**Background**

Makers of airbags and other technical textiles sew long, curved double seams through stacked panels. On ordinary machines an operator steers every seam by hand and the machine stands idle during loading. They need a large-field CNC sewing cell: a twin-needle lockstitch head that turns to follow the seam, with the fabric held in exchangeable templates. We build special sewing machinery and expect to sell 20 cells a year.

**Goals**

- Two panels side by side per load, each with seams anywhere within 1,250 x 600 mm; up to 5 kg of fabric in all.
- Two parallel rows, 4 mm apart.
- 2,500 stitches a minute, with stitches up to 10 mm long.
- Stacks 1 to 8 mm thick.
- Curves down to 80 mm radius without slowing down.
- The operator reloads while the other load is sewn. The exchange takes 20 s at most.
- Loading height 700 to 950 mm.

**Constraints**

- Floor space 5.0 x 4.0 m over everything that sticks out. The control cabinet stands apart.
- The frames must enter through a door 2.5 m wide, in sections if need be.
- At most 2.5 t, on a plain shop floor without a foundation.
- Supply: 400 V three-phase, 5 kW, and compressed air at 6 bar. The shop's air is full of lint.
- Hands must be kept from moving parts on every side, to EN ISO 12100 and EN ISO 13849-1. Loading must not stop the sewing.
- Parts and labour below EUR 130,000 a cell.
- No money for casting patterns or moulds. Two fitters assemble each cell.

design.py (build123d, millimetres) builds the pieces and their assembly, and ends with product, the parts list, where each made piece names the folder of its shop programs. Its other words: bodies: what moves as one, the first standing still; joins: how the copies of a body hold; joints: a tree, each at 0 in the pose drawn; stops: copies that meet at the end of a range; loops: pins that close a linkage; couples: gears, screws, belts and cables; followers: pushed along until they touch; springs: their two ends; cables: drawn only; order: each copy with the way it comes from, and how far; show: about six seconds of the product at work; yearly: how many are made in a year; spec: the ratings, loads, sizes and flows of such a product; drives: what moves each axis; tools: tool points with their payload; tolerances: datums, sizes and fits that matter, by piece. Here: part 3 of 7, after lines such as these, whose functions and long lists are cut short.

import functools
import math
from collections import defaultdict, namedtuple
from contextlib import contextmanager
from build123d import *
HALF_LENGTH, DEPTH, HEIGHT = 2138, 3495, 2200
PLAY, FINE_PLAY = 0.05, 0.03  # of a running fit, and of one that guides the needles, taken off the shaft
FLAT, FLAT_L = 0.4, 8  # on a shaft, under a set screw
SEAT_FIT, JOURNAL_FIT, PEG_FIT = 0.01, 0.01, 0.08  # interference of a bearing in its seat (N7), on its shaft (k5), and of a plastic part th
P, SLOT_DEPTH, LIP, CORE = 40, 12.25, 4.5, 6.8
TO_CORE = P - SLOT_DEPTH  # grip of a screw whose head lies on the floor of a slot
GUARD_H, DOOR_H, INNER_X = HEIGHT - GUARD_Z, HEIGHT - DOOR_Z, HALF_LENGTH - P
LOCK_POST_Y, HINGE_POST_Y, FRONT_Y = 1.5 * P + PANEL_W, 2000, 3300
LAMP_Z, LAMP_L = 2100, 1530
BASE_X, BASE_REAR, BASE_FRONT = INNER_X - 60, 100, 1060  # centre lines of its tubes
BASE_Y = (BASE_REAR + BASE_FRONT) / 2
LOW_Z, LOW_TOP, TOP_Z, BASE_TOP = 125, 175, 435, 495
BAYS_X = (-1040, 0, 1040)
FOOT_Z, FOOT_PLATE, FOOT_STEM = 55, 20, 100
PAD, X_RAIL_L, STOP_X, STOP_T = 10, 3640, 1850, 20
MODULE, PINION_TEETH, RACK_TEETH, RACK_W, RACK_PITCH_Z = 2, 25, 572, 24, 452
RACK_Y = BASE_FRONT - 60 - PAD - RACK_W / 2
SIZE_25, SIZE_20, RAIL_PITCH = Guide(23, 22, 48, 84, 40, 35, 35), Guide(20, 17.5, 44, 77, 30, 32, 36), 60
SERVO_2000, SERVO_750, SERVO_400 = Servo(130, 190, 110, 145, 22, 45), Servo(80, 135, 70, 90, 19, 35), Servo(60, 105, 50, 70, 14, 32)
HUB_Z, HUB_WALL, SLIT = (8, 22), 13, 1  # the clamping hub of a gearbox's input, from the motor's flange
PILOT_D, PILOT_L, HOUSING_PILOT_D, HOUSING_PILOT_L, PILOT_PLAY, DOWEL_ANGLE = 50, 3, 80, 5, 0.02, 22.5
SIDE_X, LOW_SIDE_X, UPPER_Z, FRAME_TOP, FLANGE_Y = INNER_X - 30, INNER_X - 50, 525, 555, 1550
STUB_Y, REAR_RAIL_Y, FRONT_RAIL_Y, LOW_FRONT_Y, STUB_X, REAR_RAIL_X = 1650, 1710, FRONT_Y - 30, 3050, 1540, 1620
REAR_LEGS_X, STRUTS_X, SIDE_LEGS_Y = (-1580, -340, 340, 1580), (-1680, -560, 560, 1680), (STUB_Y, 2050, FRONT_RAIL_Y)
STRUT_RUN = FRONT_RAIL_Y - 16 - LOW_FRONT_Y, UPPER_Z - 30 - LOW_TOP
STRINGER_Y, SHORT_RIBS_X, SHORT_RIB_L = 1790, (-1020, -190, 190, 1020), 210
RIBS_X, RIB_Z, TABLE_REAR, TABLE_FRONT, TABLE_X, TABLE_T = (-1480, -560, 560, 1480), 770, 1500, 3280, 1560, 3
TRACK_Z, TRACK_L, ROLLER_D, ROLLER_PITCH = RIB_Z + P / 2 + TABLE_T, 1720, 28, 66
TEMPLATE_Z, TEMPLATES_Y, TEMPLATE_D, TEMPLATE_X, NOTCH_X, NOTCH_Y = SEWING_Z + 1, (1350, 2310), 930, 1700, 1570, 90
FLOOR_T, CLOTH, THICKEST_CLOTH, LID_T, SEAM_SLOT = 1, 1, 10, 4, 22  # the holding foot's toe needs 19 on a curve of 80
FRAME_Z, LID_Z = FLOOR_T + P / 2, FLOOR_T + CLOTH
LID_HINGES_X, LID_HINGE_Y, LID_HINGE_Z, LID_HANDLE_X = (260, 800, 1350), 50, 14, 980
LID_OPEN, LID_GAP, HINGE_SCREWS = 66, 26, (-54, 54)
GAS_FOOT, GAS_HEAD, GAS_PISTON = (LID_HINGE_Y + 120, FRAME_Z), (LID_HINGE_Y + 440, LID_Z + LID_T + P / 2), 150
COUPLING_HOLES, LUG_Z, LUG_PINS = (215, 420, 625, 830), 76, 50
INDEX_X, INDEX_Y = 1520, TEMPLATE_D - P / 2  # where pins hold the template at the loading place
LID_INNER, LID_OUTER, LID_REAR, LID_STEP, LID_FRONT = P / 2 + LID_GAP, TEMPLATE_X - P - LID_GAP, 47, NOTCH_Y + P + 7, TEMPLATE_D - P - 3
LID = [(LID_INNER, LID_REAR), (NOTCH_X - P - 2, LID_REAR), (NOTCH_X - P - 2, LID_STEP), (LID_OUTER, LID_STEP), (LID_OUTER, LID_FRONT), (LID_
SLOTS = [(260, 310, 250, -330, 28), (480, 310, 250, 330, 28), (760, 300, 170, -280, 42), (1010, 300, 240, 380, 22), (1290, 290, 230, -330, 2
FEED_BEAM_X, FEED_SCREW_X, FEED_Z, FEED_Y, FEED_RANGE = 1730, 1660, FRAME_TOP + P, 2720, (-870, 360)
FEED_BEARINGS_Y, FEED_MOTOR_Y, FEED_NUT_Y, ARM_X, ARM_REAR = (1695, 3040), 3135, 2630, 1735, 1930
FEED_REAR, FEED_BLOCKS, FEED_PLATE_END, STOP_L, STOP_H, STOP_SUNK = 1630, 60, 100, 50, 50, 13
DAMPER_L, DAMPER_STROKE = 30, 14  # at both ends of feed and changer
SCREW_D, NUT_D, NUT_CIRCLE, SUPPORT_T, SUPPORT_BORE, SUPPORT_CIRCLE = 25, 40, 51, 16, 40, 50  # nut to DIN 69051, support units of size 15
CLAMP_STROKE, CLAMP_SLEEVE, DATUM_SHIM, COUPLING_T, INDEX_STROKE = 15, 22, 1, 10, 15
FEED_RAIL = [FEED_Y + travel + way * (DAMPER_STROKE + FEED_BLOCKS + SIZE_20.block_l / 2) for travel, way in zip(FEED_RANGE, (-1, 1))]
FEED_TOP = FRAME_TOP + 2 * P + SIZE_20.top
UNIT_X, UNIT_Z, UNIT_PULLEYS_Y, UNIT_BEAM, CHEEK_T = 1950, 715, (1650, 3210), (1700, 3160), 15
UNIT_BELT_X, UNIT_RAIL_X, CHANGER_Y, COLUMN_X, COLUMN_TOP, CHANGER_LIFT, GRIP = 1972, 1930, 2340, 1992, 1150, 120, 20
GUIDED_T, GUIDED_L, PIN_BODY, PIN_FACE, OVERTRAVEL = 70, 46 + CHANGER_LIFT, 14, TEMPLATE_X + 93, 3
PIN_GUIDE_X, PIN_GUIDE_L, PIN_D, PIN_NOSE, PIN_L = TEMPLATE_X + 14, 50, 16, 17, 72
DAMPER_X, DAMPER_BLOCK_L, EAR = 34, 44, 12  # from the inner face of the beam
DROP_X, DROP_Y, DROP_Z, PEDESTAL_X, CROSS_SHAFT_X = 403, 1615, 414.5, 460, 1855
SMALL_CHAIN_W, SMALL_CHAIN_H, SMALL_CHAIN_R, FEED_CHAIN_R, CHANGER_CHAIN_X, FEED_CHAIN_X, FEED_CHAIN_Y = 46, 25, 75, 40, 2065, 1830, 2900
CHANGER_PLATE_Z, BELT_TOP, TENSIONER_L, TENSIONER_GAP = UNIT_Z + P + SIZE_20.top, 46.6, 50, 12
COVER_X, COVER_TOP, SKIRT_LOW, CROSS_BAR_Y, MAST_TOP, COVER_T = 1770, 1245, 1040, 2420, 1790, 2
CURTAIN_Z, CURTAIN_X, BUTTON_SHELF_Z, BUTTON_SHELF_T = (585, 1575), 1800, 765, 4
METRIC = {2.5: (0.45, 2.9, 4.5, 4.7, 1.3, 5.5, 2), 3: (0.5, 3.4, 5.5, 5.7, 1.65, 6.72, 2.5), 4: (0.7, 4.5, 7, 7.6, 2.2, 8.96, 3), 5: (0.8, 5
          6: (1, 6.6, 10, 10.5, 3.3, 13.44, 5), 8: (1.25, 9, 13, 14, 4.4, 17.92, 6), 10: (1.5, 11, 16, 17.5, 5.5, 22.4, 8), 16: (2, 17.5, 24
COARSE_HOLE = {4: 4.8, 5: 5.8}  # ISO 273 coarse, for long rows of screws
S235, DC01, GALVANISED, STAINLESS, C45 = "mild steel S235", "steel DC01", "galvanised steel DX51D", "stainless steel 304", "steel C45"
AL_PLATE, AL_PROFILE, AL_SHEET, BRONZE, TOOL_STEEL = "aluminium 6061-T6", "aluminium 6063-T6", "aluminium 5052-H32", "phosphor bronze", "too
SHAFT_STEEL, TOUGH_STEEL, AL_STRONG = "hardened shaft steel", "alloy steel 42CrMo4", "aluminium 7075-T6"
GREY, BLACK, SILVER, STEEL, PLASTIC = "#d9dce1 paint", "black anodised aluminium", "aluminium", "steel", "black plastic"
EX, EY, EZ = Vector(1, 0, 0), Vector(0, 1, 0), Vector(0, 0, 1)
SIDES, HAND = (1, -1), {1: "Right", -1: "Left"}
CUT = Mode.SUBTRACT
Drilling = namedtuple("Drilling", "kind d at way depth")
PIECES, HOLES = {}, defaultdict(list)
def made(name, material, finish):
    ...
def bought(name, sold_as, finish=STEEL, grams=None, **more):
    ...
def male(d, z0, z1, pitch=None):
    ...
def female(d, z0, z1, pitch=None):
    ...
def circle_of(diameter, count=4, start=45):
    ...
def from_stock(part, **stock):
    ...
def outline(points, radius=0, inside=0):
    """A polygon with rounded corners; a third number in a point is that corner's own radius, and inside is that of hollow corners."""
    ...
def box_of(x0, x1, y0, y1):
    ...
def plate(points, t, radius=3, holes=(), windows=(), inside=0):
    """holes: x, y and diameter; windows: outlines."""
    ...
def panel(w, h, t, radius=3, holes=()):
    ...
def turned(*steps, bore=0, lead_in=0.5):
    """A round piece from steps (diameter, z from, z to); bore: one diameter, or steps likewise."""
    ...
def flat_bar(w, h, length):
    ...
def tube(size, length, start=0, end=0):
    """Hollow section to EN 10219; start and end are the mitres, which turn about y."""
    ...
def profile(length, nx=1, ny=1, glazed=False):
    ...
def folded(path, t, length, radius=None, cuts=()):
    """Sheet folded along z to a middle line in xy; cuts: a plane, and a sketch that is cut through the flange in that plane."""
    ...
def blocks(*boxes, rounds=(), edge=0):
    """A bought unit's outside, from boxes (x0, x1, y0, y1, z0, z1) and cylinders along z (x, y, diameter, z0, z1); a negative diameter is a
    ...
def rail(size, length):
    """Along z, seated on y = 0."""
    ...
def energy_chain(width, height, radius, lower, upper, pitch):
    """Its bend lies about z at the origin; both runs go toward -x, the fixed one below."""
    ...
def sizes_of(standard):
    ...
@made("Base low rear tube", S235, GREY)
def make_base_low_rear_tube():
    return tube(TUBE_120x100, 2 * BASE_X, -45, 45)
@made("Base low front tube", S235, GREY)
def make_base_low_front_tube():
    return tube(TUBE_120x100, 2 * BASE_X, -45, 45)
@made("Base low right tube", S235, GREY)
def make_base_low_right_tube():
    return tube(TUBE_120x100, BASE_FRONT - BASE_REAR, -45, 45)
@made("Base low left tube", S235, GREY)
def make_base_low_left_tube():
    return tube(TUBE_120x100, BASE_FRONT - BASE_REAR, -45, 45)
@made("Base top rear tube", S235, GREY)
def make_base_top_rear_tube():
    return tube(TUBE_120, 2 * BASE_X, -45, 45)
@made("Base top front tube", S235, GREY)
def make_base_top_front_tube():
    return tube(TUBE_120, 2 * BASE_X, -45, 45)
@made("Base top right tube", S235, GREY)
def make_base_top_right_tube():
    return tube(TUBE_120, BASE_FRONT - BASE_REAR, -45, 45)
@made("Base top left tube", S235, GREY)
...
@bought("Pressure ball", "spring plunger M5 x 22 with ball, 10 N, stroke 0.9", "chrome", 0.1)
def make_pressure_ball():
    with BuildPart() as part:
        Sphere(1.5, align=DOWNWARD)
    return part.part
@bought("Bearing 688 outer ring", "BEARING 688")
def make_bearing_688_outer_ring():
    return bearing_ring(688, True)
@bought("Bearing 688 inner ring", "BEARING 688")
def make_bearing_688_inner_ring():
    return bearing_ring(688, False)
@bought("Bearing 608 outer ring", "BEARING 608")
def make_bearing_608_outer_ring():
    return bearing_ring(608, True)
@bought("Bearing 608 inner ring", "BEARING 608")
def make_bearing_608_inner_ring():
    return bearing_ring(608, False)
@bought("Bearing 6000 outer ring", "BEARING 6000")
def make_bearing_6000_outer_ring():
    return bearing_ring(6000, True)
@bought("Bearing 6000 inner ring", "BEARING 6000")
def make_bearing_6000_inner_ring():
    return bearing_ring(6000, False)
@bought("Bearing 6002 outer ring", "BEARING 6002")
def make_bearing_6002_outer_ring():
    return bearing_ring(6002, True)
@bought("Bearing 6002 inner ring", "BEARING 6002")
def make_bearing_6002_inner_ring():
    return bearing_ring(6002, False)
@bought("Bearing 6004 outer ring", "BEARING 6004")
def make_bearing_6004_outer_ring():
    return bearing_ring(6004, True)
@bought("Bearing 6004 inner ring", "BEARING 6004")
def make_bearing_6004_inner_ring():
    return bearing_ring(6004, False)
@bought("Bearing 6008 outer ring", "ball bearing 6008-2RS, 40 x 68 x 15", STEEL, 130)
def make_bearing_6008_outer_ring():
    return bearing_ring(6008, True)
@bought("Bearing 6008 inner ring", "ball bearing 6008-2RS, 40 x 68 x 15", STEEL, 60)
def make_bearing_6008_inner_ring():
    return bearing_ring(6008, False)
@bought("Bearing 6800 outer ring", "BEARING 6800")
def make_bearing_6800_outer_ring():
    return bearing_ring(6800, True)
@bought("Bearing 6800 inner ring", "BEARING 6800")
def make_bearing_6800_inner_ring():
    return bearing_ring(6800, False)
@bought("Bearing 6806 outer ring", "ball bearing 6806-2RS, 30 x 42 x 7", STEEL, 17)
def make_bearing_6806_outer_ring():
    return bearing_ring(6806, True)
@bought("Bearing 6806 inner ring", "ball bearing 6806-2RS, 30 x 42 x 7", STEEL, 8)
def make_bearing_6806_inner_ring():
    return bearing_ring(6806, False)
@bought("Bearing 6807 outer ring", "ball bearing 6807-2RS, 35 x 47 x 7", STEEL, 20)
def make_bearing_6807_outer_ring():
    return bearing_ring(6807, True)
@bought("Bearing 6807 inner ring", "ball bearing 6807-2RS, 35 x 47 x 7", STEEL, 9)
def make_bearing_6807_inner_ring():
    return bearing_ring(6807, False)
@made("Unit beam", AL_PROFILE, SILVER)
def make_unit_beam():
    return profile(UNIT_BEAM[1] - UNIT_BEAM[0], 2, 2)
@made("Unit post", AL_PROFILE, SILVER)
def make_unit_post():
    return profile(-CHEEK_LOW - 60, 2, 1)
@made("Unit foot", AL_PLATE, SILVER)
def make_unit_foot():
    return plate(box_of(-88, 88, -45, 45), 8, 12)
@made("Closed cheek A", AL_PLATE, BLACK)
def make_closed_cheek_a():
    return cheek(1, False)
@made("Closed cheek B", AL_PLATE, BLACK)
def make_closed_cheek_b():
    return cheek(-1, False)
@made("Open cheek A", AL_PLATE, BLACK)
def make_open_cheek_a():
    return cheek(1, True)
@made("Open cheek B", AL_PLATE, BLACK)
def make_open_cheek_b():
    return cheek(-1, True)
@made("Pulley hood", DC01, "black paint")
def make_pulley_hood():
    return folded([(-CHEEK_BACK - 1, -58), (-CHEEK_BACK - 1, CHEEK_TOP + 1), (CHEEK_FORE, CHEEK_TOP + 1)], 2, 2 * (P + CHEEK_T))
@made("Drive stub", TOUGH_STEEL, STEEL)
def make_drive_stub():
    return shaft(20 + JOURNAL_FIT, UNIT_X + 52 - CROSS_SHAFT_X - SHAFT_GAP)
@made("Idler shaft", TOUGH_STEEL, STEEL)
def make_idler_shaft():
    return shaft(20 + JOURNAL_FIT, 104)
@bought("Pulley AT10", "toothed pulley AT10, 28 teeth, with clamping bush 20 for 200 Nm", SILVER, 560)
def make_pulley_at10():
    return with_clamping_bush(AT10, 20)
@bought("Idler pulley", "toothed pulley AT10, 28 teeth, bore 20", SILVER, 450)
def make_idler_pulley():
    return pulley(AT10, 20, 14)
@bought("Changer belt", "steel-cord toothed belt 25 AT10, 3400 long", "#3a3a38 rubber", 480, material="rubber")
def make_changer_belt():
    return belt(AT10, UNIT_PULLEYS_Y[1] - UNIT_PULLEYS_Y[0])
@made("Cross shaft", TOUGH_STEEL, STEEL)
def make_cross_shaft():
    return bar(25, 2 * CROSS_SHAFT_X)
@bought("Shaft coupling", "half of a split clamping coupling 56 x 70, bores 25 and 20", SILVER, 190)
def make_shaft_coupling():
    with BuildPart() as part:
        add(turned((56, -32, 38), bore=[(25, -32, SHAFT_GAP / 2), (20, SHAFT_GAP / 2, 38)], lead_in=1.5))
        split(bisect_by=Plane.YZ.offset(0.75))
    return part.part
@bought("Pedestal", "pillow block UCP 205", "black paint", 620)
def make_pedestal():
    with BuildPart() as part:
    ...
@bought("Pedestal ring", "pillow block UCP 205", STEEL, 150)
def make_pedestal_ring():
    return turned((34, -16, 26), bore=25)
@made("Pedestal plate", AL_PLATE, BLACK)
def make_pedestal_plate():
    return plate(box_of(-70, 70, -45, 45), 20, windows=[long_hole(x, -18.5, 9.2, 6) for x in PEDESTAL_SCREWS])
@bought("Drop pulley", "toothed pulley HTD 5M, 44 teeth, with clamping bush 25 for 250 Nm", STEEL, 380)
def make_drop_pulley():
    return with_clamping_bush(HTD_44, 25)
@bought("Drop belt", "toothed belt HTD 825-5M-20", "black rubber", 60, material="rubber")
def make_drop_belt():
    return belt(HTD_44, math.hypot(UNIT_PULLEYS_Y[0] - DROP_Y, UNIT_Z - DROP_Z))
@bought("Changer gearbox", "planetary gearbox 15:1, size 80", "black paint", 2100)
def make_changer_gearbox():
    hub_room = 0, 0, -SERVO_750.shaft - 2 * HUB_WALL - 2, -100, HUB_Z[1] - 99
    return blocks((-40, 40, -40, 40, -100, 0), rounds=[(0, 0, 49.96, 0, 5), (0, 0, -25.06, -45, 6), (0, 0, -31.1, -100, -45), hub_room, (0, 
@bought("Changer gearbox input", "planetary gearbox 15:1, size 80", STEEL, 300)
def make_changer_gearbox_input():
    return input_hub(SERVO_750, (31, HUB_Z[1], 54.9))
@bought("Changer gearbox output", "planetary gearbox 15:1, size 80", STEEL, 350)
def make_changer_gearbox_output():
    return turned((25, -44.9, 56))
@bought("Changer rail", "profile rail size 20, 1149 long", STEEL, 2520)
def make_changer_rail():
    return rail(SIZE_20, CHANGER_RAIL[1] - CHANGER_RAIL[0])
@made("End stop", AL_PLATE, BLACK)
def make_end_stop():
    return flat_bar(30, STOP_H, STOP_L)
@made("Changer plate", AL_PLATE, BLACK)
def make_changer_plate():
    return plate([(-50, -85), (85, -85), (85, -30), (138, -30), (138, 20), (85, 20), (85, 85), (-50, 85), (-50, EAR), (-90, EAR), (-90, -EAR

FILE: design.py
@made("Damper block", AL_PLATE, BLACK)
def make_damper_block():
    """On the inner face of the beam."""
    x, z = DAMPER_X, CHANGER_PLATE_Z + 6 - UNIT_Z
    return plate([(0, -32), (16, -32), (16, 29), (x + 17, z - 17), (x + 17, z + 17), (x - 17, z + 17), (x - 17, z - 17), (0, P)], DAMPER_BLOCK_L, 2, inside=8)


@bought("Damper", "elastomer profile damper 34 x 30, 24 J in a stroke of 14, with screw M6", "black rubber", 20, material="TPE", threads=male(6, 0, -10))
def make_damper():
    return turned((6, -10, 0), (30, 0, 5), (34, 5, DAMPER_L - 5), (30, DAMPER_L - 5, DAMPER_L), bore=[(0, -10, 5), (16, 5, DAMPER_L)])


@bought("Belt clamp", "clamp set for belt 25 AT10, with tensioner", SILVER, 130)
def make_belt_clamp():
    return belt_jaw(100)


@bought("Belt tensioner", "clamp set for belt 25 AT10, with tensioner", SILVER, 70)
def make_belt_tensioner():
    """It holds the belt's other end, and a screw draws it toward the clamp."""
    return belt_jaw(TENSIONER_L)


def belt_jaw(length):
    ends = -length / 2, length / 2
    return blocks((-12, 21, *ends, BELT_TOP, CHANGER_PLATE_Z - UNIT_Z), (13, 21, *ends, P + 0.5, BELT_TOP), (-12, 21, *ends, P + 0.5, BELT_TOP - 3.04))


@made("Column", AL_PROFILE, SILVER)
def make_column():
    return profile(COLUMN_TOP - CHANGER_PLATE_Z - 12, 2, 2)


@bought("Column cap", "end cap 80 x 80", PLASTIC, 24, material="PA6-GF30")
def make_column_cap():
    return blocks((-40, 40, -40, 40, 0, 3), rounds=[(x, y, CORE + PEG_FIT, -10, 0) for x in (-20, 20) for y in (-20, 20)], edge=3)


@bought("Guided cylinder", "guided air cylinder 50 x 120, with two pilot check valves and two end sensors", SILVER, 3300)
def make_guided_cylinder():
    return blocks((-GUIDED_T / 2, GUIDED_T / 2, -74, 74, 0, GUIDED_L), rounds=[(0, 0, -50, 14, GUIDED_L - 14), (0, 0, -16.06, 0, 14), *[(0, y, -20.06, 0, GUIDED_L) for y in (-55, 55)]], edge=8)


@bought("Guided yoke", "guided air cylinder 50 x 120, with two pilot check valves and two end sensors", STEEL, 2000)
def make_guided_yoke():
    return blocks((-30, 30, -68, 68, -15, -3), rounds=[(0, 0, 16, -3, GUIDED_L - 14), (0, 0, 49.94, 14 + CHANGER_LIFT, GUIDED_L - 14), *[(0, y, 20, -3, GUIDED_L + 14) for y in (-55, 55)]], edge=3)


@bought("Changer valves", "valve terminal 24 V, two spring-centred 5/3 valves with closed centre", "#26272a plastic", 320)
def make_changer_valves():
    return blocks((-20, 20, -50, 50, 0, 6), (-20, 20, -34, 34, 6, 45), edge=3)


@made("Gripper arm", AL_PLATE, BLACK)
def make_gripper_arm():
    return plate(box_of(PIN_GUIDE_X, COLUMN_X - P - 4, -68, 68), 10, 5)


@bought("Pin cylinder", "twin-rod air cylinder 20 x 20 with two pilot check valves and end sensors", SILVER, 330)
def make_pin_cylinder():
    return blocks((-PIN_BODY, PIN_BODY, -32, 32, -58, 0), rounds=[(0, way * 15, *bore) for way in SIDES for bore in ((-20, -50, -12), (-10.06, -12, 0))], edge=3)


@bought("Pin yoke", "twin-rod air cylinder 20 x 20 with two pilot check valves and end sensors", STEEL, 230)
def make_pin_yoke():
    return blocks((-10, 10, -60, 60, 1, 7), rounds=[(0, way * 15, *rod) for way in SIDES for rod in ((10, -45, 1), (19.94, -50, -12 - GRIP))], edge=3)


@made("Pin guide", AL_PLATE, BLACK)
def make_pin_guide():
    """It takes the template's weight off the cylinder. Two pins, because that weight lies ahead of the middle of the lug."""
    return plate(box_of(-PIN_BODY, PIN_BODY + 2, -68, 68), PIN_GUIDE_L, 2, holes=[(0, way * LUG_PINS, PIN_D + 4) for way in SIDES])


@bought("Pin bush", "bronze bush with graphite plugs 16 x 20 x 50", "bronze", 45)
def make_pin_bush():
    return turned((PIN_D + 4.03, 0, PIN_GUIDE_L), bore=PIN_D)  # 20 r7

@made("Locating pin", TOUGH_STEEL, STEEL)
def make_locating_pin():
    return turned((PIN_D - PLAY, 0, PIN_L - PIN_NOSE), (12, PIN_L - PIN_NOSE, PIN_L), lead_in=2)


@bought("Changer chain", "energy chain 46 x 25, radius 75", "#1c1d20 plastic", 520, material="PA6-GF30")
def make_changer_chain():
    return energy_chain(SMALL_CHAIN_W, SMALL_CHAIN_H, SMALL_CHAIN_R, 540, 540, 40)


@made("Chain post", AL_PLATE, BLACK)
def make_chain_post():
    return flat_bar(40, 30, CHANGER_PLATE_Z - FRAME_TOP - 2 * SMALL_CHAIN_R - SMALL_CHAIN_H)


@bought("Cable duct", "cable duct 50 x 50 with lid", "#a9acae plastic", 280, material="PVC")
def make_cable_duct():
    return tube((50, 50, 2, 3), 560)


@bought("Riser duct", "cable duct 130 x 50 with lid", "#d9dce1 plastic", 330, material="PVC")
def make_riser_duct():
    return tube((50, 130, 2, 3), UPPER_Z - 30 - LOW_TOP)


# ---------------------------------------------------------------- Template feed


@made("Right feed beam", AL_PROFILE, SILVER)
def make_right_feed_beam():
    return profile(FRONT_Y - FEED_REAR, 1, 2)


@made("Left feed beam", AL_PROFILE, SILVER)
def make_left_feed_beam():
    return profile(FRONT_Y - FEED_REAR, 1, 2)


@bought("Feed rail", "profile rail size 20, 1455 long", STEEL, 3210)
def make_feed_rail():
    return rail(SIZE_20, FEED_RAIL[1] - FEED_RAIL[0])


@made("Screw support", AL_PLATE, BLACK)
def make_screw_support():
    return plate(box_of(-30, FEED_BEAM_X - P / 2 - FEED_SCREW_X, -32, 32), SUPPORT_T, 2, holes=[(0, 0, SUPPORT_BORE)])


@bought("Fixed bearing", "ball screw support FK15: preloaded pair of angular-contact bearings 7002, 3.1 kN", "blackened steel", 310)
def make_fixed_bearing():
    return support_unit(17, 15)


@bought("Fixed bearing ring", "ball screw support FK15: preloaded pair of angular-contact bearings 7002, 3.1 kN", STEEL, 40)
def make_fixed_bearing_ring():
    return turned((22, -19, -17.1), (20, -17.1, 15.1), (22, 15.1, 16), bore=15, lead_in=0.3)  # both inner rings and their spacers as one


@bought("Screw lock nut", "precision lock nut M15 x 1 with locking screw", "blackened steel", 20, threads=female(15, 0, 8, 1))
def make_screw_lock_nut():
    return turned((25, 0, 8), bore=15)


@bought("Floating bearing", "ball screw support FF15: bearing 6002, free to slide in its housing", "blackened steel", 190)
def make_floating_bearing():
    return support_unit(8, 9)


@bought("Floating bearing ring", "ball screw support FF15: bearing 6002, free to slide in its housing", STEEL, 12)
def make_floating_bearing_ring():
    return turned((20, -4, 5), bore=15, lead_in=0.3)


def support_unit(pilot, flange):
    """From the face of its flange that lies on the support."""
    return blocks((-26, 26, -26, 26, 0, flange), rounds=[(0, 0, SUPPORT_BORE - PILOT_PLAY, -pilot, 0), (0, 0, -20.06, -pilot, flange)], edge=6)


@made("Feed motor plate", AL_PLATE, BLACK)
def make_feed_motor_plate():
    return plate(box_of(-42, FEED_BEAM_X - P / 2 - FEED_SCREW_X, -42, 42), 16, 2, holes=[(0, 0, 70)])


SCREW_ENDS = FEED_BEARINGS_Y[0] - SUPPORT_T / 2, FEED_BEARINGS_Y[1] + SUPPORT_T / 2  # the outer faces of the supports


@bought("Ball screw", "ball screw 25 x 20 with nut and machined ends", STEEL, 4800, threads=male(15, SCREW_ENDS[1] + 16, SCREW_ENDS[1] + 27, 1))
def make_ball_screw():
    rear, front = SCREW_ENDS
    return turned((15 + JOURNAL_FIT, rear - 7, rear + 4), (19, rear + 4, rear + 18), (SCREW_D, rear + 18, front - 19), (15 + JOURNAL_FIT, front - 19, front + 14), (15, front + 14, front + 27), (12, front + 27, FEED_MOTOR_Y - 38))


@bought("Ball nut", "ball screw 25 x 20 with nut and machined ends", STEEL, 420)
def make_ball_nut():
    return turned((62, -10, 0), (NUT_D - 0.04, 0, 50), bore=SCREW_D + 0.06)


@made("Nut bracket", AL_PLATE, BLACK)
def make_nut_bracket():
    return plate(box_of(-32, 32, -32, FEED_TOP - FEED_Z), 20, 2, holes=[(0, 0, NUT_D)])


@bought("Feed coupling", "bellows coupling 40 x 44 with clamping hubs, bores 12 and 19", SILVER, 70)
def make_feed_coupling():
    with BuildPart() as part:
        add(turned((40, -22, -8), (32, -8, 8), (40, 8, 22), bore=[(12, -22, 0), (19, 0, 22)]))
        with Locations((12, 0, -15), (12, 0, 15)):
            Box(24, SLIT, 14, mode=CUT)
    return part.part


@made("Feed plate", AL_PLATE, BLACK)
def make_feed_plate():
    return plate([(FEED_SCREW_X - 32, -FEED_PLATE_END), (FEED_CHAIN_X + 22, -FEED_PLATE_END), (FEED_CHAIN_X + 22, -55), (1775, -55), (1775, FEED_PLATE_END), (1700, FEED_PLATE_END), (FEED_SCREW_X - 32, -55)], 12, 4, inside=7)  # its ends meet the dampers


@made("Feed riser", AL_PLATE, BLACK)
def make_feed_riser():
    return plate([(-100, FEED_TOP + 12), (100, FEED_TOP + 12), (100, TEMPLATE_Z + 42), (-260, TEMPLATE_Z + 42), (-260, TEMPLATE_Z - 5)], 15, 4)


@made("Feed arm", AL_PROFILE, SILVER)
def make_feed_arm():
    return profile(FEED_Y + 100 - ARM_REAR)


@bought("Pin clamp", "air cylinder 25 x 15 with guided clamping pin, 24 V valve, pilot check valve and sensor", "#3b3d42 paint", 330)
def make_pin_clamp():
    """Its guide sleeve reaches through the feed arm."""
    return blocks((-19, 19, -45, 45, 0, 8), (-19, 19, -22, 22, 8, 52), rounds=[(0, 0, CLAMP_SLEEVE - 0.05, -P, 0), (0, 0, -16, -P, 10), (0, 0, -25, 10, 20 + CLAMP_STROKE)], edge=3)


@bought("Clamp pin", "air cylinder 25 x 15 with guided clamping pin, 24 V valve, pilot check valve and sensor", STEEL, 130)
def make_clamp_pin():
    """Fully out. Its nose stands in the coupling plate, and its shoulder presses on it."""
    shoulder = TEMPLATE_X + COUPLING_T - ARM_X - P / 2 - DATUM_SHIM
    return turned((11.96, shoulder - 9, shoulder), (16 - FINE_PLAY, shoulder, 10), (24.94, 10, 20), lead_in=2)


@made("Datum shim", STAINLESS, STEEL)
def make_datum_shim():
    return panel(38, 90, DATUM_SHIM, holes=[(0, 0, CLAMP_SLEEVE + 1)])


@made("Chain tray", GALVANISED, "zinc steel")
def make_chain_tray():
    return folded([(-28, 26), (-28, 0.75), (28, 0.75), (28, 26)], 1.5, FRONT_Y - FEED_REAR)


@bought("Feed chain", "energy chain 46 x 25, radius 40, with steel end brackets", "#1c1d20 plastic", 430, material="PA6-GF30")
def make_feed_chain():
    return energy_chain(SMALL_CHAIN_W, SMALL_CHAIN_H, FEED_CHAIN_R, 560, 275, 40)


# ---------------------------------------------------------------- Loading table


@made("Rear table post", AL_PROFILE, SILVER)
def make_rear_table_post():
    return profile(RIB_Z - P / 2 - FRAME_TOP, 1, 2)


@made("Front table post", AL_PROFILE, SILVER)
def make_front_table_post():
    return profile(RIB_Z - P / 2 - FRAME_TOP)


@made("Table profile", AL_PROFILE, SILVER)
def make_table_profile():
    return profile(TABLE_FRONT - TABLE_REAR)


@made("Middle stringer", AL_PROFILE, SILVER)
def make_middle_stringer():
    return profile(RIBS_X[2] - RIBS_X[1] - P)


@made("Outer stringer", AL_PROFILE, SILVER)
def make_outer_stringer():
    return profile(RIBS_X[3] - RIBS_X[2] - P)


@made("Short rib", AL_PROFILE, SILVER)
def make_short_rib():
    return profile(SHORT_RIB_L)


@made("Table sheet", AL_SHEET, "#b4b6b4 paint")
def make_table_sheet():
    return folded([(TABLE_REAR - 38, -22), (TABLE_REAR - 16, TABLE_T / 2), (TABLE_FRONT, TABLE_T / 2)], TABLE_T, TABLE_X - 1, 8)


@bought("Roller track", "roller track 36 with 28 mm rollers", "zinc steel", 1900)
def make_roller_track():
    with BuildPart() as part:
        with BuildSketch():
            Polygon((-18, 0), (18, 0), (18, 24), (16, 24), (16, 1.5), (-16, 1.5), (-16, 24), (-18, 24), align=None)
        extrude(amount=TRACK_L / 2, both=True)
    return part.part


@bought("Rollers", "roller track 36 with 28 mm rollers", "#e2c21c plastic", 420, material="PP")
def make_rollers():
    """In their carrier strip, as one piece"""
    count, axle = TRACK_L // ROLLER_PITCH, TEMPLATE_Z - TRACK_Z - ROLLER_D / 2
    with BuildPart() as part:
        with Locations(Plane.YZ.offset(2)), GridLocations(0, ROLLER_PITCH, 1, count), Locations((axle, 0)):
            Cylinder(ROLLER_D / 2, 28)
        with Locations((-14, axle, 0)):
            Box(4, 8, TRACK_L - 20)
    return part.part


@bought("Index cylinder", "air cylinder 20 x 15 with index pin 12, 24 V valve and sensor", "#3b3d42 paint", 280)
def make_index_cylinder():
    return blocks((-20, 20, -20, 20, -65, 0), (-20, -12, -45, 45, -35, -5), rounds=[(0, 0, -12.06, -30, 0), (0, 0, -20, -40 - INDEX_STROKE, -30)], edge=3)


@bought("Index pin", "air cylinder 20 x 15 with index pin 12, 24 V valve and sensor", STEEL, 90)
def make_index_pin():
    return turned((19.94, -40, -30), (12, -30, 27 + INDEX_STROKE), lead_in=2)


@made("Front edge profile", AL_PROFILE, "#8d8f90 aluminium")
def make_front_edge_profile():
    return profile(2 * COVER_X - 10, 1, 2)


@made("Middle front panel", DC01, GREY)
def make_middle_front_panel():
    return panel(2 * RIBS_X[2] - 30, 250, COVER_T)


@made("Outer front panel", DC01, GREY)
def make_outer_front_panel():
    return panel(COVER_X - RIBS_X[2] - 20, 250, COVER_T)


@made("Kick sheet", DC01, GREY)
def make_kick_sheet():
    return panel(LOW_SIDE_X - 3, 330, 1.5)


# ---------------------------------------------------------------- Templates


@made("Template floor", STAINLESS, "chrome")
def make_template_floor():
    """One sheet, bonded under all bars, so that it is the tension flange of the lifted template."""
    half = [(NOTCH_X, 0), (NOTCH_X, NOTCH_Y), (TEMPLATE_X, NOTCH_Y), (TEMPLATE_X, TEMPLATE_D)]
    return slotted(half + [(-x, y) for x, y in half[::-1]], FLOOR_T, SIDES, holes=[(s * INDEX_X, INDEX_Y) for s in SIDES])


@made("Right lid", "phenolic laminate", "#d9a03c plastic")
def make_right_lid():
    return slotted(LID, LID_T, [1])


@made("Left lid", "phenolic laminate", "#d9a03c plastic")
def make_left_lid():
    return slotted([(-x, y) for x, y in LID[::-1]], LID_T, [-1])


def slotted(points, t, hands, holes=()):
    shape = outline(points, 4)
    with BuildPart() as part:
        with BuildSketch():
            add(shape)
            for hand in hands:
                for x, y, straight, radius, angle in SLOTS:
                    with BuildLine(mode=Mode.PRIVATE) as seam:
                        Line((hand * x, y), (hand * x, y + straight))
                        JernArc((hand * x, y + straight), (0, 1), abs(radius), math.copysign(angle, -hand * radius))
                    SlotArc(seam.wire(), SEAM_SLOT, mode=CUT)
            for at in holes:
                with Locations(at):
                    Circle(6.25, mode=CUT)
        extrude(amount=t / 2, both=True)
    return part.part


@made("Template middle bar", AL_PROFILE, SILVER)
def make_template_middle_bar():
    return profile(TEMPLATE_D - 2 * P)


@made("Template corner plate", AL_PLATE, SILVER)
def make_template_corner_plate():
    return panel(NOTCH_Y - 4, P - 2, 3)


@made("Template rear bar", AL_PROFILE, SILVER)
def make_template_rear_bar():
    return profile(2 * NOTCH_X)


@made("Template notch bar", AL_PROFILE, SILVER)
def make_template_notch_bar():
    return profile(NOTCH_Y - P)


@made("Template step bar", AL_PROFILE, SILVER)
def make_template_step_bar():
    return profile(TEMPLATE_X - NOTCH_X + P)


@made("Template side bar", AL_PROFILE, SILVER)
def make_template_side_bar():
    return profile(TEMPLATE_D - NOTCH_Y - 2 * P)


@made("Template front bar", AL_PROFILE, SILVER)
def make_template_front_bar():
    return profile(2 * TEMPLATE_X)


@made("Coupling plate", STAINLESS, "#8e9194 steel")
def make_coupling_plate():
    """Reamed holes for the feed's pin clamps, and a lug for the changer's pins."""
    middle, top = TEMPLATE_D / 2, LUG_Z + 13
    shape = [(170, 2), (890, 2), (890, 40), (middle + 100, 40), (middle + 64, top), (middle - 64, top), (middle - 100, 40), (170, 40)]
    return plate(shape, COUPLING_T, 4, holes=[*[(middle + way * LUG_PINS, LUG_Z, 12.5) for way in SIDES], *[(y, FRAME_Z, 12) for y in COUPLING_HOLES]])


def on_lid(point, angle):
    """y and z of a point of the lid, opened so far."""
    y, z, _ = Vector(point[0] - LID_HINGE_Y, point[1] - LID_HINGE_Z).rotate(Axis.Z, angle)
    return LID_HINGE_Y + y, LID_HINGE_Z + z


GAS_SHUT, GAS_OPEN = (math.dist(GAS_FOOT, on_lid(GAS_HEAD, angle)) for angle in (0, LID_OPEN))
GAS_SPRING = "gas spring 8/18, 250 N, 403 long, damped both ways, with two brackets"


@bought("Gas spring tube", GAS_SPRING, SILVER, 150)
def make_gas_spring_tube():
    end = GAS_PISTON + GAS_OPEN - GAS_SHUT
    return with_end_eye(turned((8, 6, 14), (18, 14, end + 14), bore=[(0, 6, 20), (15, 20, end), (8.06, end, end + 14)]), 0)


@bought("Gas spring rod", GAS_SPRING, "chrome", 85)
def make_gas_spring_rod():
    return with_end_eye(turned((14.94, GAS_PISTON - 10, GAS_PISTON), (8, GAS_PISTON, GAS_SHUT - 6)), GAS_SHUT)


def with_end_eye(stem, z):
    with BuildPart() as part:
        add(stem)
        with Locations(Plane((0, 0, z), z_dir=EX)):
            Cylinder(8, 8.4)
            Cylinder(4.03, 8.4, mode=CUT)
    return part.part


@bought("Gas spring bracket", GAS_SPRING, "zinc steel", 45)
def make_gas_spring_bracket():
    """It hooks over a bar, whose side is z = 0, with its pin level with the bar's middle."""
    eye = LID_GAP / 2
    return blocks((-16, 16, -9, P / 2 + 3, 0, 3), (1, 16, P / 2, P / 2 + 3, -30, 0), rounds=[(0, 0, 13, 3, eye - 4.25), (0, 0, 8, 3, eye + 4.25), (0, 0, 12, eye + 4.25, eye + 6)])


@made("Lid front bar", AL_PROFILE, SILVER)
def make_lid_front_bar():
    return profile(LID_OUTER - LID_INNER - 2 * P)


@made("Lid side bar", AL_PROFILE, SILVER)
def make_lid_side_bar():
    return profile(LID_FRONT - LID_REAR - 24)


@made("Lid outer bar", AL_PROFILE, SILVER)
def make_lid_outer_bar():
    return profile(LID_FRONT - LID_STEP)


@bought("Lid hinge leaf", "cranked lid hinge 90 long, die-cast, adjustable 9 in height", "black paint", 130, material="zinc")
def make_lid_hinge_leaf():
    return lid_hinge(False)


@bought("Lid hinge pin leaf", "cranked lid hinge 90 long, die-cast, adjustable 9 in height", "black paint", 130, material="zinc")
def make_lid_hinge_pin_leaf():
    return lid_hinge(True)


def lid_hinge(with_pin):
    """The axis is z, x points into the template and y up. The fixed leaf hooks over the rear bar; for a thick stack it is raised in its long holes, so that the lid lies flat."""
    face, over, lid, rise = P - LID_HINGE_Y, FLOOR_T + P - LID_HINGE_Z, LID_Z + LID_T - LID_HINGE_Z, THICKEST_CLOTH - CLOTH
    if with_pin:
        return blocks((7, 34, lid, lid + 8, -45, 45), (0, 8, lid, 0, -19.9, 19.9), rounds=[(0, 0, 12, -19.9, 19.9), (0, 0, 5, -45, 45)])
    knuckles = [(z, z + 25) for z in (-45, 20)]
    with BuildPart() as part:
        add(blocks((face - 14, face + 3, over, over + 3, -45, 45), (face, face + 3, -9, over, -62, 62), *[(face, 0, -4, 2, *k) for k in knuckles], rounds=[*[(0, 0, 11.6, *k) for k in knuckles], (0, 0, -5.1, -45, 45)]))
        with BuildSketch(Plane.YZ.offset(face)), Locations(*[(FRAME_Z - LID_HINGE_Z - rise / 2, z) for z in HINGE_SCREWS]):
            SlotCenterToCenter(rise, 5.6)
        extrude(amount=3, mode=CUT)
    return part.part


# ---------------------------------------------------------------- Side covers, cross bars, lamps and the loading side


@made("Cover upright", AL_PROFILE, SILVER)
def make_cover_upright():
    return profile(LAMP_Z - UPPER_Z + 30)


@made("Cover rail", AL_PROFILE, SILVER)
def make_cover_rail():
    return profile(FRONT_Y - HINGE_POST_Y - P / 2)


@made("Cover cross rail", AL_PROFILE, SILVER)
def make_cover_cross_rail():
    return profile(INNER_X - COVER_X - P)


@made("Cover drop", AL_PROFILE, SILVER)
def make_cover_drop():
    return profile(COVER_TOP - 3 - SKIRT_LOW)


@made("Right side cover", DC01, GREY)
def make_right_side_cover():
    return side_cover()


@made("Left side cover", DC01, GREY)
def make_left_side_cover():
    return side_cover()


def side_cover():
    return folded([(COVER_X - 1, SKIRT_LOW), (COVER_X - 1, COVER_TOP + 1), (INNER_X - 2, COVER_TOP + 1)], COVER_T, FRONT_Y - HINGE_POST_Y + P / 2)


@made("Corner panel", DC01, GREY)
def make_corner_panel():
    """Up to the lamp bar, so that no arm passes beside the light curtain."""
    return plate(box_of(COVER_X - 4, INNER_X + 2, 420, LAMP_Z), COVER_T)


@made("Curtain bracket", DC01, GREY)
def make_curtain_bracket():
    """Its flange lies on the corner panel, and its nose folds round the light curtain."""
    y = FRONT_Y + P + 3.5
    return folded([(CURTAIN_X + 45, y), (CURTAIN_X, y), (CURTAIN_X, DEPTH - 1.5), (CURTAIN_X - 50, DEPTH - 1.5)], 3, CURTAIN_Z[1] - CURTAIN_Z[0])


@made("Left curtain bracket", DC01, GREY)
def make_left_curtain_bracket():
    return mirrored(make_curtain_bracket.blank())


def mirrored(sheet):
    with BuildPart() as part:
        add(mirror(sheet, Plane.YZ, mode=Mode.PRIVATE))
    return from_stock(part.part, **{**sheet.stock, "path": [(-x, y) for x, y in sheet.stock["path"]]})


@bought("Light curtain", "safety light curtain 24 V, type 4, resolution 14, 960 high", "#d8b01c paint", 1100)
def make_light_curtain():
    return blocks((-16, 16, -17, 17, -490, 490), (-20, -16, -8, 8, -470, 470), edge=4)


@bought("Inner light grid", "safety light curtain 24 V, type 4, resolution 30, 170 high", SILVER, 280)
def make_inner_light_grid():
    """Between loading place and sewing field, above the way of the lifted template"""
    return blocks((-15, 15, -95, 95, 0, 28), (-17, -15, -85, 85, 6, 22), edge=3)


@bought("Sensor box", "junction box for sensor leads 24 V", "#c4c6c8 plastic", 110, material="PC")
def make_sensor_box():
    return blocks((-25, 25, -36, 36, 0, 30), edge=4)


@made("Button shelf", STAINLESS, STEEL)
def make_button_shelf():
    return folded([(BUTTON_SHELF_T / 2, 90), (BUTTON_SHELF_T / 2, 0), (170, 0), (215, -42)], BUTTON_SHELF_T, 230)


@bought("Button box", "control box, yellow, with emergency stop, start and reset buttons", "#e8bf16 plastic", 260, material="PC")
def make_button_box():
    return blocks((-34, 34, -100, 100, 0, 52), edge=14)


@bought("Stop button", "control box, yellow, with emergency stop, start and reset buttons", "#d23b2e plastic", 20, material="PC")
def make_stop_button():
    return turned((28, 0, 16), (40, 16, 30), lead_in=3)


@bought("Push button", "control box, yellow, with emergency stop, start and reset buttons", PLASTIC, 7, material="PC")
def make_push_button():
    return turned((29, 0, 6), (22, 6, 10), lead_in=1)


@made("Top cross bar", AL_PROFILE, SILVER)
def make_top_cross_bar():
    return profile(2 * INNER_X)


@made("Low cross bar", AL_PROFILE, SILVER)
def make_low_cross_bar():
    return profile(2 * INNER_X - 8, 1, 2)


@made("Lamp bar", AL_PROFILE, SILVER)
def make_lamp_bar():
    return profile(2 * HALF_LENGTH)


@made("Scanner mast", AL_PROFILE, SILVER)
def make_scanner_mast():
    return profile(MAST_TOP - COVER_TOP - COVER_T)


@made("Scanner arm", AL_PROFILE, SILVER)
def make_scanner_arm():
    return profile(260)


@bought("Scanner", "hand scanner 24 V in its holder", "#3f8f7a plastic", 330, material="ABS")
def make_scanner():
    side_view = outline([(0, -95), (10, -95), (10, -70), (95, -20), (150, -125), (180, -110), (128, 10), (110, 34), (54, 34), (45, -5), (62, -16), (10, -42), (10, 25), (0, 25)], 4)
    with BuildPart() as part:
        extrude(side_view, amount=24, both=True)
    return part.part


@bought("Luminaire", "luminaire 230 V with two LED tubes T8, 24 W, 1500 long", "white paint", 2600)
def make_luminaire():
    return blocks((-LAMP_L / 2, LAMP_L / 2, -45, 45, -48, 0), *[(*sorted((s * 750, s * LAMP_L / 2)), -56, 56, -112, -48) for s in SIDES], edge=4)


@bought("Lamp tube", "luminaire 230 V with two LED tubes T8, 24 W, 1500 long", "#fffbe8 plastic", 260, material="PC")
def make_lamp_tube():
    return turned((26, -750, 750))


@bought("Strip lamp", "LED strip luminaire 24 V 20 W, 1500 long", "#fff6dc plastic", 900, material="PC")
def make_strip_lamp():
    return blocks((-20, 20, 0, 34, -750, 750), edge=8)


@bought("Tower stem", "signal tower 24 V, four lamps, with stem", "#55585c plastic", 260, material="PC", threads=male(8, 0, -12))
def make_tower_stem():
    return turned((8, -12, 0), (38, 0, 8), (22, 8, 105), (70, 105, 145))


@bought("Green lamp", "signal tower 24 V, four lamps, with stem", "#58a86a plastic", 60, material="PC")
def make_green_lamp():
    return tower_lamp()


@bought("Amber lamp", "signal tower 24 V, four lamps, with stem", "#e9b92c plastic", 60, material="PC")
def make_amber_lamp():
    return tower_lamp()


@bought("Red lamp", "signal tower 24 V, four lamps, with stem", "#d9383a plastic", 60, material="PC")
def make_red_lamp():
    return tower_lamp()


@bought("Blue lamp", "signal tower 24 V, four lamps, with stem", "#4ba3e0 plastic", 60, material="PC")
def make_blue_lamp():
    return tower_lamp()


def tower_lamp():
    return turned((70, 0, 58), bore=[(0, 0, 2), (62, 2, 56), (0, 56, 58)], lead_in=2)


@made("Floor duct", AL_SHEET, SILVER)
def make_floor_duct():
    return folded([(-30, 1), (100, 1), (100, -70)], 2, 300)


# ---------------------------------------------------------------- Layout
# Each copy is placed once, in the order of assembly, with the way that it comes from.
# Set screws have cup points. They, and all screws of the head, the hook carrier and the drives, go in with thread locker.

PLACES, WHERE, BODIES, STEPS_OF = defaultdict(list), {}, defaultdict(list, frame=[]), {}
JOINS, JOINTS, COUPLES, LOOPS, FOLLOWERS, SPRINGS, STOPS, DRIVES, ORDER = ([] for _ in range(9))
stations, moving, benches = [Location()], ["frame"], [(ORDER, None)]


def on(point, normal=EZ, along=None):
    return Location(Plane(point, x_dir=along, z_dir=normal))


def xy(x, y, z, s=1):
    """Lying flat or standing upright; s = -1 turns it over about y, for the other side of the machine."""
    return on((x, y, z), s * EZ, s * EX)


def yz(x, y, z):
    return on((x, y, z), EX, EY)


def xz(x, y, z, s=1):
    return on((x, y, z), -s * EY, s * EX)


def point(*p):
    return (stations[-1] * Pos(Vector(*p))).position


def direction(way):
    return point(way) - point(0, 0, 0)


def numbers(vector):
    return [round(v, 4) + 0.0 for v in vector]


@contextmanager
def station(place):
    stations.append(stations[-1] * place)
    yield
    stations.pop()


@contextmanager
def body(name):
    moving.append(name)
    yield
    moving.pop()


def way_in(way, travel, then=()):
    """Seen from the copy's place outward; then: further straight moves."""
    return {"path": [numbers(direction(move)) for move in (way * travel, *then)]} if then else {"from": numbers(direction(way)), "travel": travel}


@contextmanager
def bench(name, way=EZ, travel=100, then=()):
    """What is built aside and goes in as one."""
    steps, step = [], {"put": ["@" + name], **way_in(way, travel, then)}
    benches.append((steps, step))
    yield
    benches.pop()
    benches[-1][0].extend([{"group": name, "steps": steps}, step])


def new_copy(name, place, in_body):
    PLACES[name].append(stations[-1] * place)
    copy = f"{name}-{len(PLACES[name])}"
    WHERE[copy] = PLACES[name][-1]
    BODIES[in_body].append(copy)
    return copy


def body_of(copy):
    return next(name for name, copies in BODIES.items() if copy in copies)


def new_step(copies, way, travel, then=(), in_place=None, aside=None):
    step = {"put": copies, **({"in_place": in_place} if in_place else way_in(way, travel, then)), **({"aside": aside} if aside else {})}
    benches[-1][0].append(step)
    for copy in copies:
        STEPS_OF[copy] = list(zip([steps for steps, _ in benches], [s for _, s in benches[1:]] + [step]))
    return step


def put(name, place, way=EZ, travel=100, **how):
    copy = new_copy(name, place, moving[-1])
    new_step([copy], way, travel, **how)
    return copy


def put_unit(parts, way=EZ, travel=100, then=()):
    """The parts (name, place, body) of one bought unit, in one step."""
    copies = [new_copy(name, place, in_body or moving[-1]) for name, place, in_body in parts]
    new_step(copies, way, travel, then)
    return copies


def join(how, copy, *others):
    JOINS.extend([copy, other, how] for other in others)
    return copy


def weld(name, place, *others, way=EZ, travel=100):
    return join("weld", put(name, place, way, travel), *others)  # MAG fillet and butt welds

def hole(copy, kind, d, start, way, depth, wall=None):
    back = WHERE[copy].inverse()
    at = (back * Pos(point(start))).position
    drilling = Drilling(kind, d, tuple(numbers(at)), tuple(numbers((back * Pos(point(start + way))).position - at)), round(depth, 2))
    name = copy.rpartition("-")[0]
    if drilling not in HOLES[name]:
        HOLES[name].append(drilling)
        if kind == "thread" and "bought" in PIECES[name]:
            PIECES[name].setdefault("threads", []).append({"male": False, "d": d, "pitch": METRIC[d][0], "from": numbers(at), "to": numbers(at + Vector(drilling.way) * (wall or depth))})


def tapped(copy, d, start, way, depth, wall=None):
    hole(copy, "thread", d, start, way, depth + 2 * METRIC[d][0], wall)
    hole(copy, "core", round(d - METRIC[d][0], 1), start, way, depth + 4 * METRIC[d][0])


def screws(standard, points, out, grip, *copies, sunk=0, slot=False, rivet=False, then=(), aside=None, coarse=False):
    """Screws through the copies into the last of them. points lie on its face, and out points to the heads.
    sunk: depth of the counterbore; slot: into hammer nuts; rivet: into rivet nuts, where a tube's wall is too thin for the thread; coarse: in wider clearance holes."""
    kind, d, length = sizes_of(standard)
    PIECES.setdefault(standard, {"bought": standard, "finish": "zinc steel"})
    *through, into = copies
    fitted = []
    for p in map(Vector, points):
        seat = p + out * grip
        for copy in through:
            hole(copy, "clearance", COARSE_HOLE[d] if coarse else METRIC[d][1], seat, -out, grip)
        if sunk:  # in a profile, only the slot's lips are in the head's way
            in_profile = PIECES[through[0].rpartition("-")[0]].get("material") == AL_PROFILE
            hole(through[0], "counterbore", METRIC[d][2] + 1, seat + out * sunk, -out, LIP + 0.5 if in_profile else sunk)
        if kind == "ISO10642":
            hole(through[0], "countersink", METRIC[d][5], seat, -out, 0)
        if slot or rivet:
            along = (stations[-1].inverse() * WHERE[into]).z_axis.direction
            nut = new_copy(f"Hammer nut M{d:g}", on(p, out, along), body_of(into)) if slot else join("crimp", new_copy("Rivet nut M8", on(p, out), body_of(into)), into)
            steps, cover, own = [(steps, a, b) for (steps, a), (other, b) in zip(STEPS_OF[through[-1]], STEPS_OF[into]) if steps is other][-1]
            turn_of = lambda wanted: next((k for k, step in enumerate(steps) if step is wanted), len(steps))
            if turn_of(own) > turn_of(cover):  # the profile comes later, with its nuts in it
                steps = STEPS_OF[into][-1][0]
            quarter_turn = {"turn": {"at": numbers(point(p)), "axis": numbers(direction(out)), "angle": 90}} if slot else {}
            steps.insert(turn_of(cover), {"put": [nut], **way_in(out, 12 if slot else 23, then), **quarter_turn})
            if rivet:
                hole(into, "clearance", 11, p, -out, 8)
        else:
            tapped(into, d, p, -out, length - grip)
        fitted.append(new_copy(standard, on(seat, out), body_of(into)))
    new_step(fitted, out, length + sunk + 2, then, aside=aside)
    return fitted


def dowels(standard, points, out, grip, *copies, then=()):
    """Pressed flush through the copies into the last of them, in reamed holes; points and out are as for screws."""
    d, length = map(float, standard.split()[1].split("x"))
    PIECES.setdefault(standard, {"bought": standard, "finish": STEEL})
    *through, into = copies
    fitted = []
    for p in map(Vector, points):
        for copy in through:
            hole(copy, "reamed", d, p + out * grip, -out, grip)
        hole(into, "reamed", d, p, -out, length - grip + 2)
        fitted.append(join("press", new_copy(standard, on(p + out * (grip - length), out), body_of(into)), into))
    new_step(fitted, out, length + 2, then)


def core_screws(points, out, through, into, rivet=False):
    """M8 through one profile, its head on the floor of the slot, into the core of another or a rivet nut in a tube."""
    return screws(f"ISO4762 M8x{50 if rivet else 40}", points, out, TO_CORE, through, into, sunk=SLOT_DEPTH, rivet=rivet)


def earth(place, frame):
    """A lug on a screw of its own, where the paint is masked."""
    with station(place):
        screws("ISO7380 M5x12", [(0, 0, 0)], EZ, 1, put("Earth lug", Pos(), EZ, 10), frame)


def set_screw(standard, centre, out, shaft_d, hub_r, hub, travel=0, flat_on=None):
    """flat_on: the shaft, where the screw carries a drive; without it the hub can be turned or slid to set the machine."""
    _, d, length = sizes_of(standard)
    PIECES.setdefault(standard, {"bought": standard, "finish": "blackened steel"})
    tapped(hub, d, Vector(centre) + out * hub_r, -out, hub_r - shaft_d / 8 - 2 * METRIC[d][0], hub_r - shaft_d / 2)
    if flat_on:
        hole(flat_on, "flat", FLAT_L, Vector(centre) + out * (shaft_d / 2 + FLAT), -out, 2 * FLAT)
    with body(body_of(hub)):
        return put(standard, on(Vector(centre) + out * (shaft_d / 2 - (FLAT if flat_on else 0) + length), out), out, travel or hub_r)


def joint(name, kind, parent, at, axis, span=None, **more):
    JOINTS.append({"name": name, "type": kind, "on": parent, "moves": name, "at": numbers(point(at)), "axis": numbers(direction(axis)), **({"range": list(span)} if span else {}), **more})


def drive(name, by, rated, peak, speed, brake=False):
    DRIVES.append({"joint": name, "by": list(by), "rated": rated, "peak": peak, "speed": speed, "brake": brake})


def slot_screws(points, out, grip, through, into, d=6, kind=None, **how):
    """The shortest stock screw that passes through a hammer nut; thin pieces take a button head."""
    length = next(n for n in (12, 16, 20, 25, 30, 35, 40, 45, 50, 60, 70, 80) if n >= grip + 8)
    kind = kind or ("ISO7380" if grip < 5 else "ISO4762")
    return screws(f"{kind} M{d}x{length}", points, out, grip, *(through if isinstance(through, tuple) else (through,)), into, slot=True, **how)


def rail_holes(start, end):
    count = int((end - start - 20) // RAIL_PITCH) + 1
    return [(start + end) / 2 + (k - (count - 1) / 2) * RAIL_PITCH for k in range(count)]


def end_stops(x, z, beam):
    """Beyond both ends of a feed rail, each with a damper for the feed plate; gives the dampers."""
    fitted = []
    for way, travel in zip((-1, 1), FEED_RANGE):
        seat = Vector(x, FEED_Y + travel + way * (FEED_PLATE_END + DAMPER_L), FEED_TOP + 5)
        stop = put("End stop", xz(x, seat.Y + way * STOP_L / 2, z + STOP_H / 2, way), EZ, 30)
        slot_screws([(x, seat.Y + way * dy, z) for dy in (22, 40)], EZ, STOP_H - STOP_SUNK, stop, beam, sunk=STOP_SUNK)
        tapped(stop, 6, seat, way * EY, 10)
        fitted.append(put("Damper", on(seat, -way * EY), -way * EY, 12))
    return fitted


def bearing(number, place, housing, turning, way):
    """Its outer ring pressed into the housing; gives the inner ring."""
    outer, inner = put_unit([(f"Bearing {number} outer ring", place, body_of(housing)), (f"Bearing {number} inner ring", place, turning)], way, 30)
    join("press", outer, housing)
    return inner


def clamp_hub(standard, bore, z, hub, axle, then=()):
    """A screw draws the slit of the hub shut, which lies toward +x."""
    d = sizes_of(standard)[1]
    screws(standard, [((bore + d) / 2 + 1, -SLIT / 2, z)], EY, d + 1.5, hub, hub, sunk=HUB_WALL + 4, then=then)
    join("clamp", hub, axle)


def servo(watts, place, mount, turning, travel=60, hub=None):
    """Screwed to the mount by its flange; gives its case and its rotor."""
    size, screw = {2000: (SERVO_2000, "ISO4762 M8x25"), 750: (SERVO_750, "ISO4762 M5x16"), 400: (SERVO_400, "ISO4762 M4x16")}[watts]
    with station(place):
        case, rotor = put_unit([(f"Servo {watts} W", Pos(), body_of(mount)), (f"Servo {watts} W rotor", Pos(), turning)], -EZ, travel)
        screws(screw, circle_of(size.circle), -EZ, size.flange / 10, case, mount)
        if hub:  # its screw is reached through a hole in the gearbox's case
            hole(mount, "clearance", 10, Vector(size.shaft / 2 + 3.5, 70, sum(HUB_Z) / 2), -EY, 70)
            clamp_hub("ISO4762 M5x16", size.shaft, sum(HUB_Z) / 2, hub, rotor, then=[EY * 50])
    return case, rotor


def block_screws(size, place, standard, grip, carried, block, sunk=0):
    with station(place):
        screws(standard, [(a * size.across / 2, size.top, b * size.along / 2) for a in SIDES for b in SIDES], EY, grip, carried, block, sunk=sunk)


def corner_bracket(name, corner, a, b, along_a, along_b, at=20, then=()):
    """In the corner between two profiles, which run from it along a and b."""
    bracket = put(name, on(corner, a.cross(b), a), (a + b).normalized(), 30, then=then)
    slot_screws([Vector(corner) + a * at], b, 4, bracket, along_a, then=then)
    slot_screws([Vector(corner) + b * at], a, 4, bracket, along_b, then=then)


def frame_tube(name, centre, out, *others):
    """A level tube of a mitred frame; out points away from the frame's middle."""
    return weld(name, on(centre, out.cross(EZ), out), *others)


def foot(x, y, under):
    pad = weld("Foot plate", xy(x, y, FOOT_Z + FOOT_PLATE / 2), under, way=-EZ, travel=20)
    tapped(pad, 16, Vector(x, y, FOOT_Z), EZ, FOOT_PLATE)
    hole(under, "clearance", METRIC[16][1], Vector(x, y, FOOT_Z + FOOT_PLATE), EZ, 8)
    return x, y


def screw_in_feet(places):
    for x, y in places:
        put_unit([(name, xy(x, y, 0), None) for name in ("Foot pad", "Foot spindle", "Foot nut")], -EZ, 50)


# Base
LONG_SIDES = (("rear", BASE_REAR, -EY), ("front", BASE_FRONT, EY))
low = {name: frame_tube(f"Base low {name} tube", (0, y, LOW_Z), out) for name, y, out in LONG_SIDES}
low_end = {s: weld(f"Base low {HAND[s].lower()} tube", on((s * BASE_X, BASE_Y, LOW_Z), -EY, s * EX), *low.values(), way=s * EX) for s in SIDES}
cross = {x: weld("Base cross tube" if x else "Base middle tube", xz(x, BASE_Y, LOW_Z), *low.values()) for x in BAYS_X}
legs = {name: [*[weld("Base corner leg", xy(s * BASE_X, y, (LOW_TOP + TOP_Z - 60) / 2), low[name], low_end[s]) for s in SIDES],
               *[weld("Base leg", xy(x, y, (LOW_TOP + TOP_Z - 60) / 2), low[name]) for x in BAYS_X]] for name, y, _ in LONG_SIDES}
top = {name: frame_tube(f"Base top {name} tube", (0, y, TOP_Z), out, *legs[name]) for name, y, out in LONG_SIDES}
top_end = {s: frame_tube(f"Base top {HAND[s].lower()} tube", (s * BASE_X, BASE_Y, TOP_Z), s * EX, *top.values()) for s in SIDES}
# The welded base is stress-relieved and straightened; then the pads for rails and rack are ground and drilled
pads = {name: weld("Rail pad", yz(0, y, BASE_TOP + PAD / 2), top[name]) for name, y, _ in LONG_SIDES}
rack_pad = weld("Rack pad", yz(0, RACK_Y + (RACK_W + PAD) / 2, RACK_PITCH_Z + 10), top["front"], way=-EY)
stops = {s: weld("Stop plate", yz(s * (STOP_X + STOP_T / 2), BASE_FRONT, BASE_TOP + 42.5), top["front"]) for s in SIDES}
feet = [foot(x, y, low[name]) for name, y, _ in LONG_SIDES for x in (-700, 700)] + [foot(s * (BASE_X + 24), y, low_end[s]) for s in SIDES for y in (BASE_REAR, BASE_FRONT - 40)]
ties, tie_flanges = {}, {}
for s in SIDES:
    ties[s] = weld(f"{HAND[s]} tie tube", xz(s * (INNER_X - 50), (BASE_FRONT + 60 + FLANGE_Y - 10) / 2, LOW_Z), low["front"], way=EY)
    tie_flanges[s] = weld("Tie flange", xz(s * (INNER_X - 65), FLANGE_Y - 5, LOW_Z, s), ties[s], way=EY)

# Changer frame
with bench("changer frame", EY):
    low_side = {s: weld(f"{HAND[s]} low side tube", xz(s * LOW_SIDE_X, (FLANGE_Y + 6 + FRONT_Y) / 2, LOW_Z)) for s in SIDES}
    low_rear, low_front = (weld("Low long tube", yz(0, y, LOW_Z), *low_side.values()) for y in (REAR_RAIL_Y, LOW_FRONT_Y))
    frame_flanges = {s: weld("Frame flange", xz(s * (INNER_X - 65), FLANGE_Y + 5, LOW_Z, s), low_side[s], way=-EY) for s in SIDES}
    low_caps = {s: weld("Low tube cap", xz(s * LOW_SIDE_X, FRONT_Y - 2, LOW_Z), low_side[s], way=EY) for s in SIDES}
    leg_z = (LOW_TOP + UPPER_Z - 30) / 2
    side_legs = {s: [weld("Frame leg", xy(s * SIDE_X, y, leg_z), low_side[s]) for y in SIDE_LEGS_Y] for s in SIDES}
    rear_legs = {x: weld("Frame leg", xy(x, REAR_RAIL_Y, leg_z), low_rear) for x in REAR_LEGS_X}
    struts = [weld("Strut", on((x, LOW_FRONT_Y + STRUT_RUN[0] / 2, leg_z), (0, *STRUT_RUN), (0, -STRUT_RUN[1], STRUT_RUN[0])), low_front) for x in STRUTS_X]
    rear_rail = weld("Rear rail", yz(0, REAR_RAIL_Y, UPPER_Z), *rear_legs.values())
    front_rail = frame_tube("Front rail", (0, FRONT_RAIL_Y, UPPER_Z), EY, *struts)
    side_rail = {s: frame_tube(f"{HAND[s]} side rail", (s * SIDE_X, (STUB_Y + FRONT_RAIL_Y) / 2, UPPER_Z), s * EX, front_rail, *side_legs[s]) for s in SIDES}
    stub = {s: frame_tube(f"{HAND[s]} stub rail", (s * (SIDE_X + STUB_X) / 2, STUB_Y, UPPER_Z), -EY, side_rail[s], rear_rail) for s in SIDES}
    clamp_plates = {(x, y): weld("Post clamp plate", xz(x, y - 34, UPPER_Z + 47.5), under, way=-EY) for x in RIBS_X for y, under in ((REAR_RAIL_Y, rear_rail), (FRONT_RAIL_Y, front_rail))}
    drop_plate = weld("Drop motor plate", yz(REAR_LEGS_X[2] + 36, DROP_Y, DROP_Z), rear_legs[REAR_LEGS_X[2]], way=EX)
    pedestal_bracket = weld("Pedestal bracket", yz(PEDESTAL_X - 15, REAR_RAIL_Y - 80, UPPER_Z + 45), rear_rail, way=-EY)
    feet += [foot(s * LOW_SIDE_X, y, low_side[s]) for s in SIDES for y in (1670, 2950)] + [foot(x, y, under) for x in (-700, 700) for y, under in ((REAR_RAIL_Y, low_rear), (LOW_FRONT_Y, low_front))]
screw_in_feet(feet)
for s in SIDES:
    screws("ISO4762 M8x25", [(s * (INNER_X - 116), FLANGE_Y, LOW_Z + z) for z in (-35, 0, 35)], -EY, 10, tie_flanges[s], frame_flanges[s])

floor_duct = put("Floor duct", xz(-INNER_X + 50, 1350, LOW_Z + 40))
screws("ISO7380 M4x8", [(-INNER_X + 50, y, LOW_Z + 40) for y in (1240, 1460)], EZ, 2, floor_duct, ties[-1])

# Tray, rails and rack
trays = {}
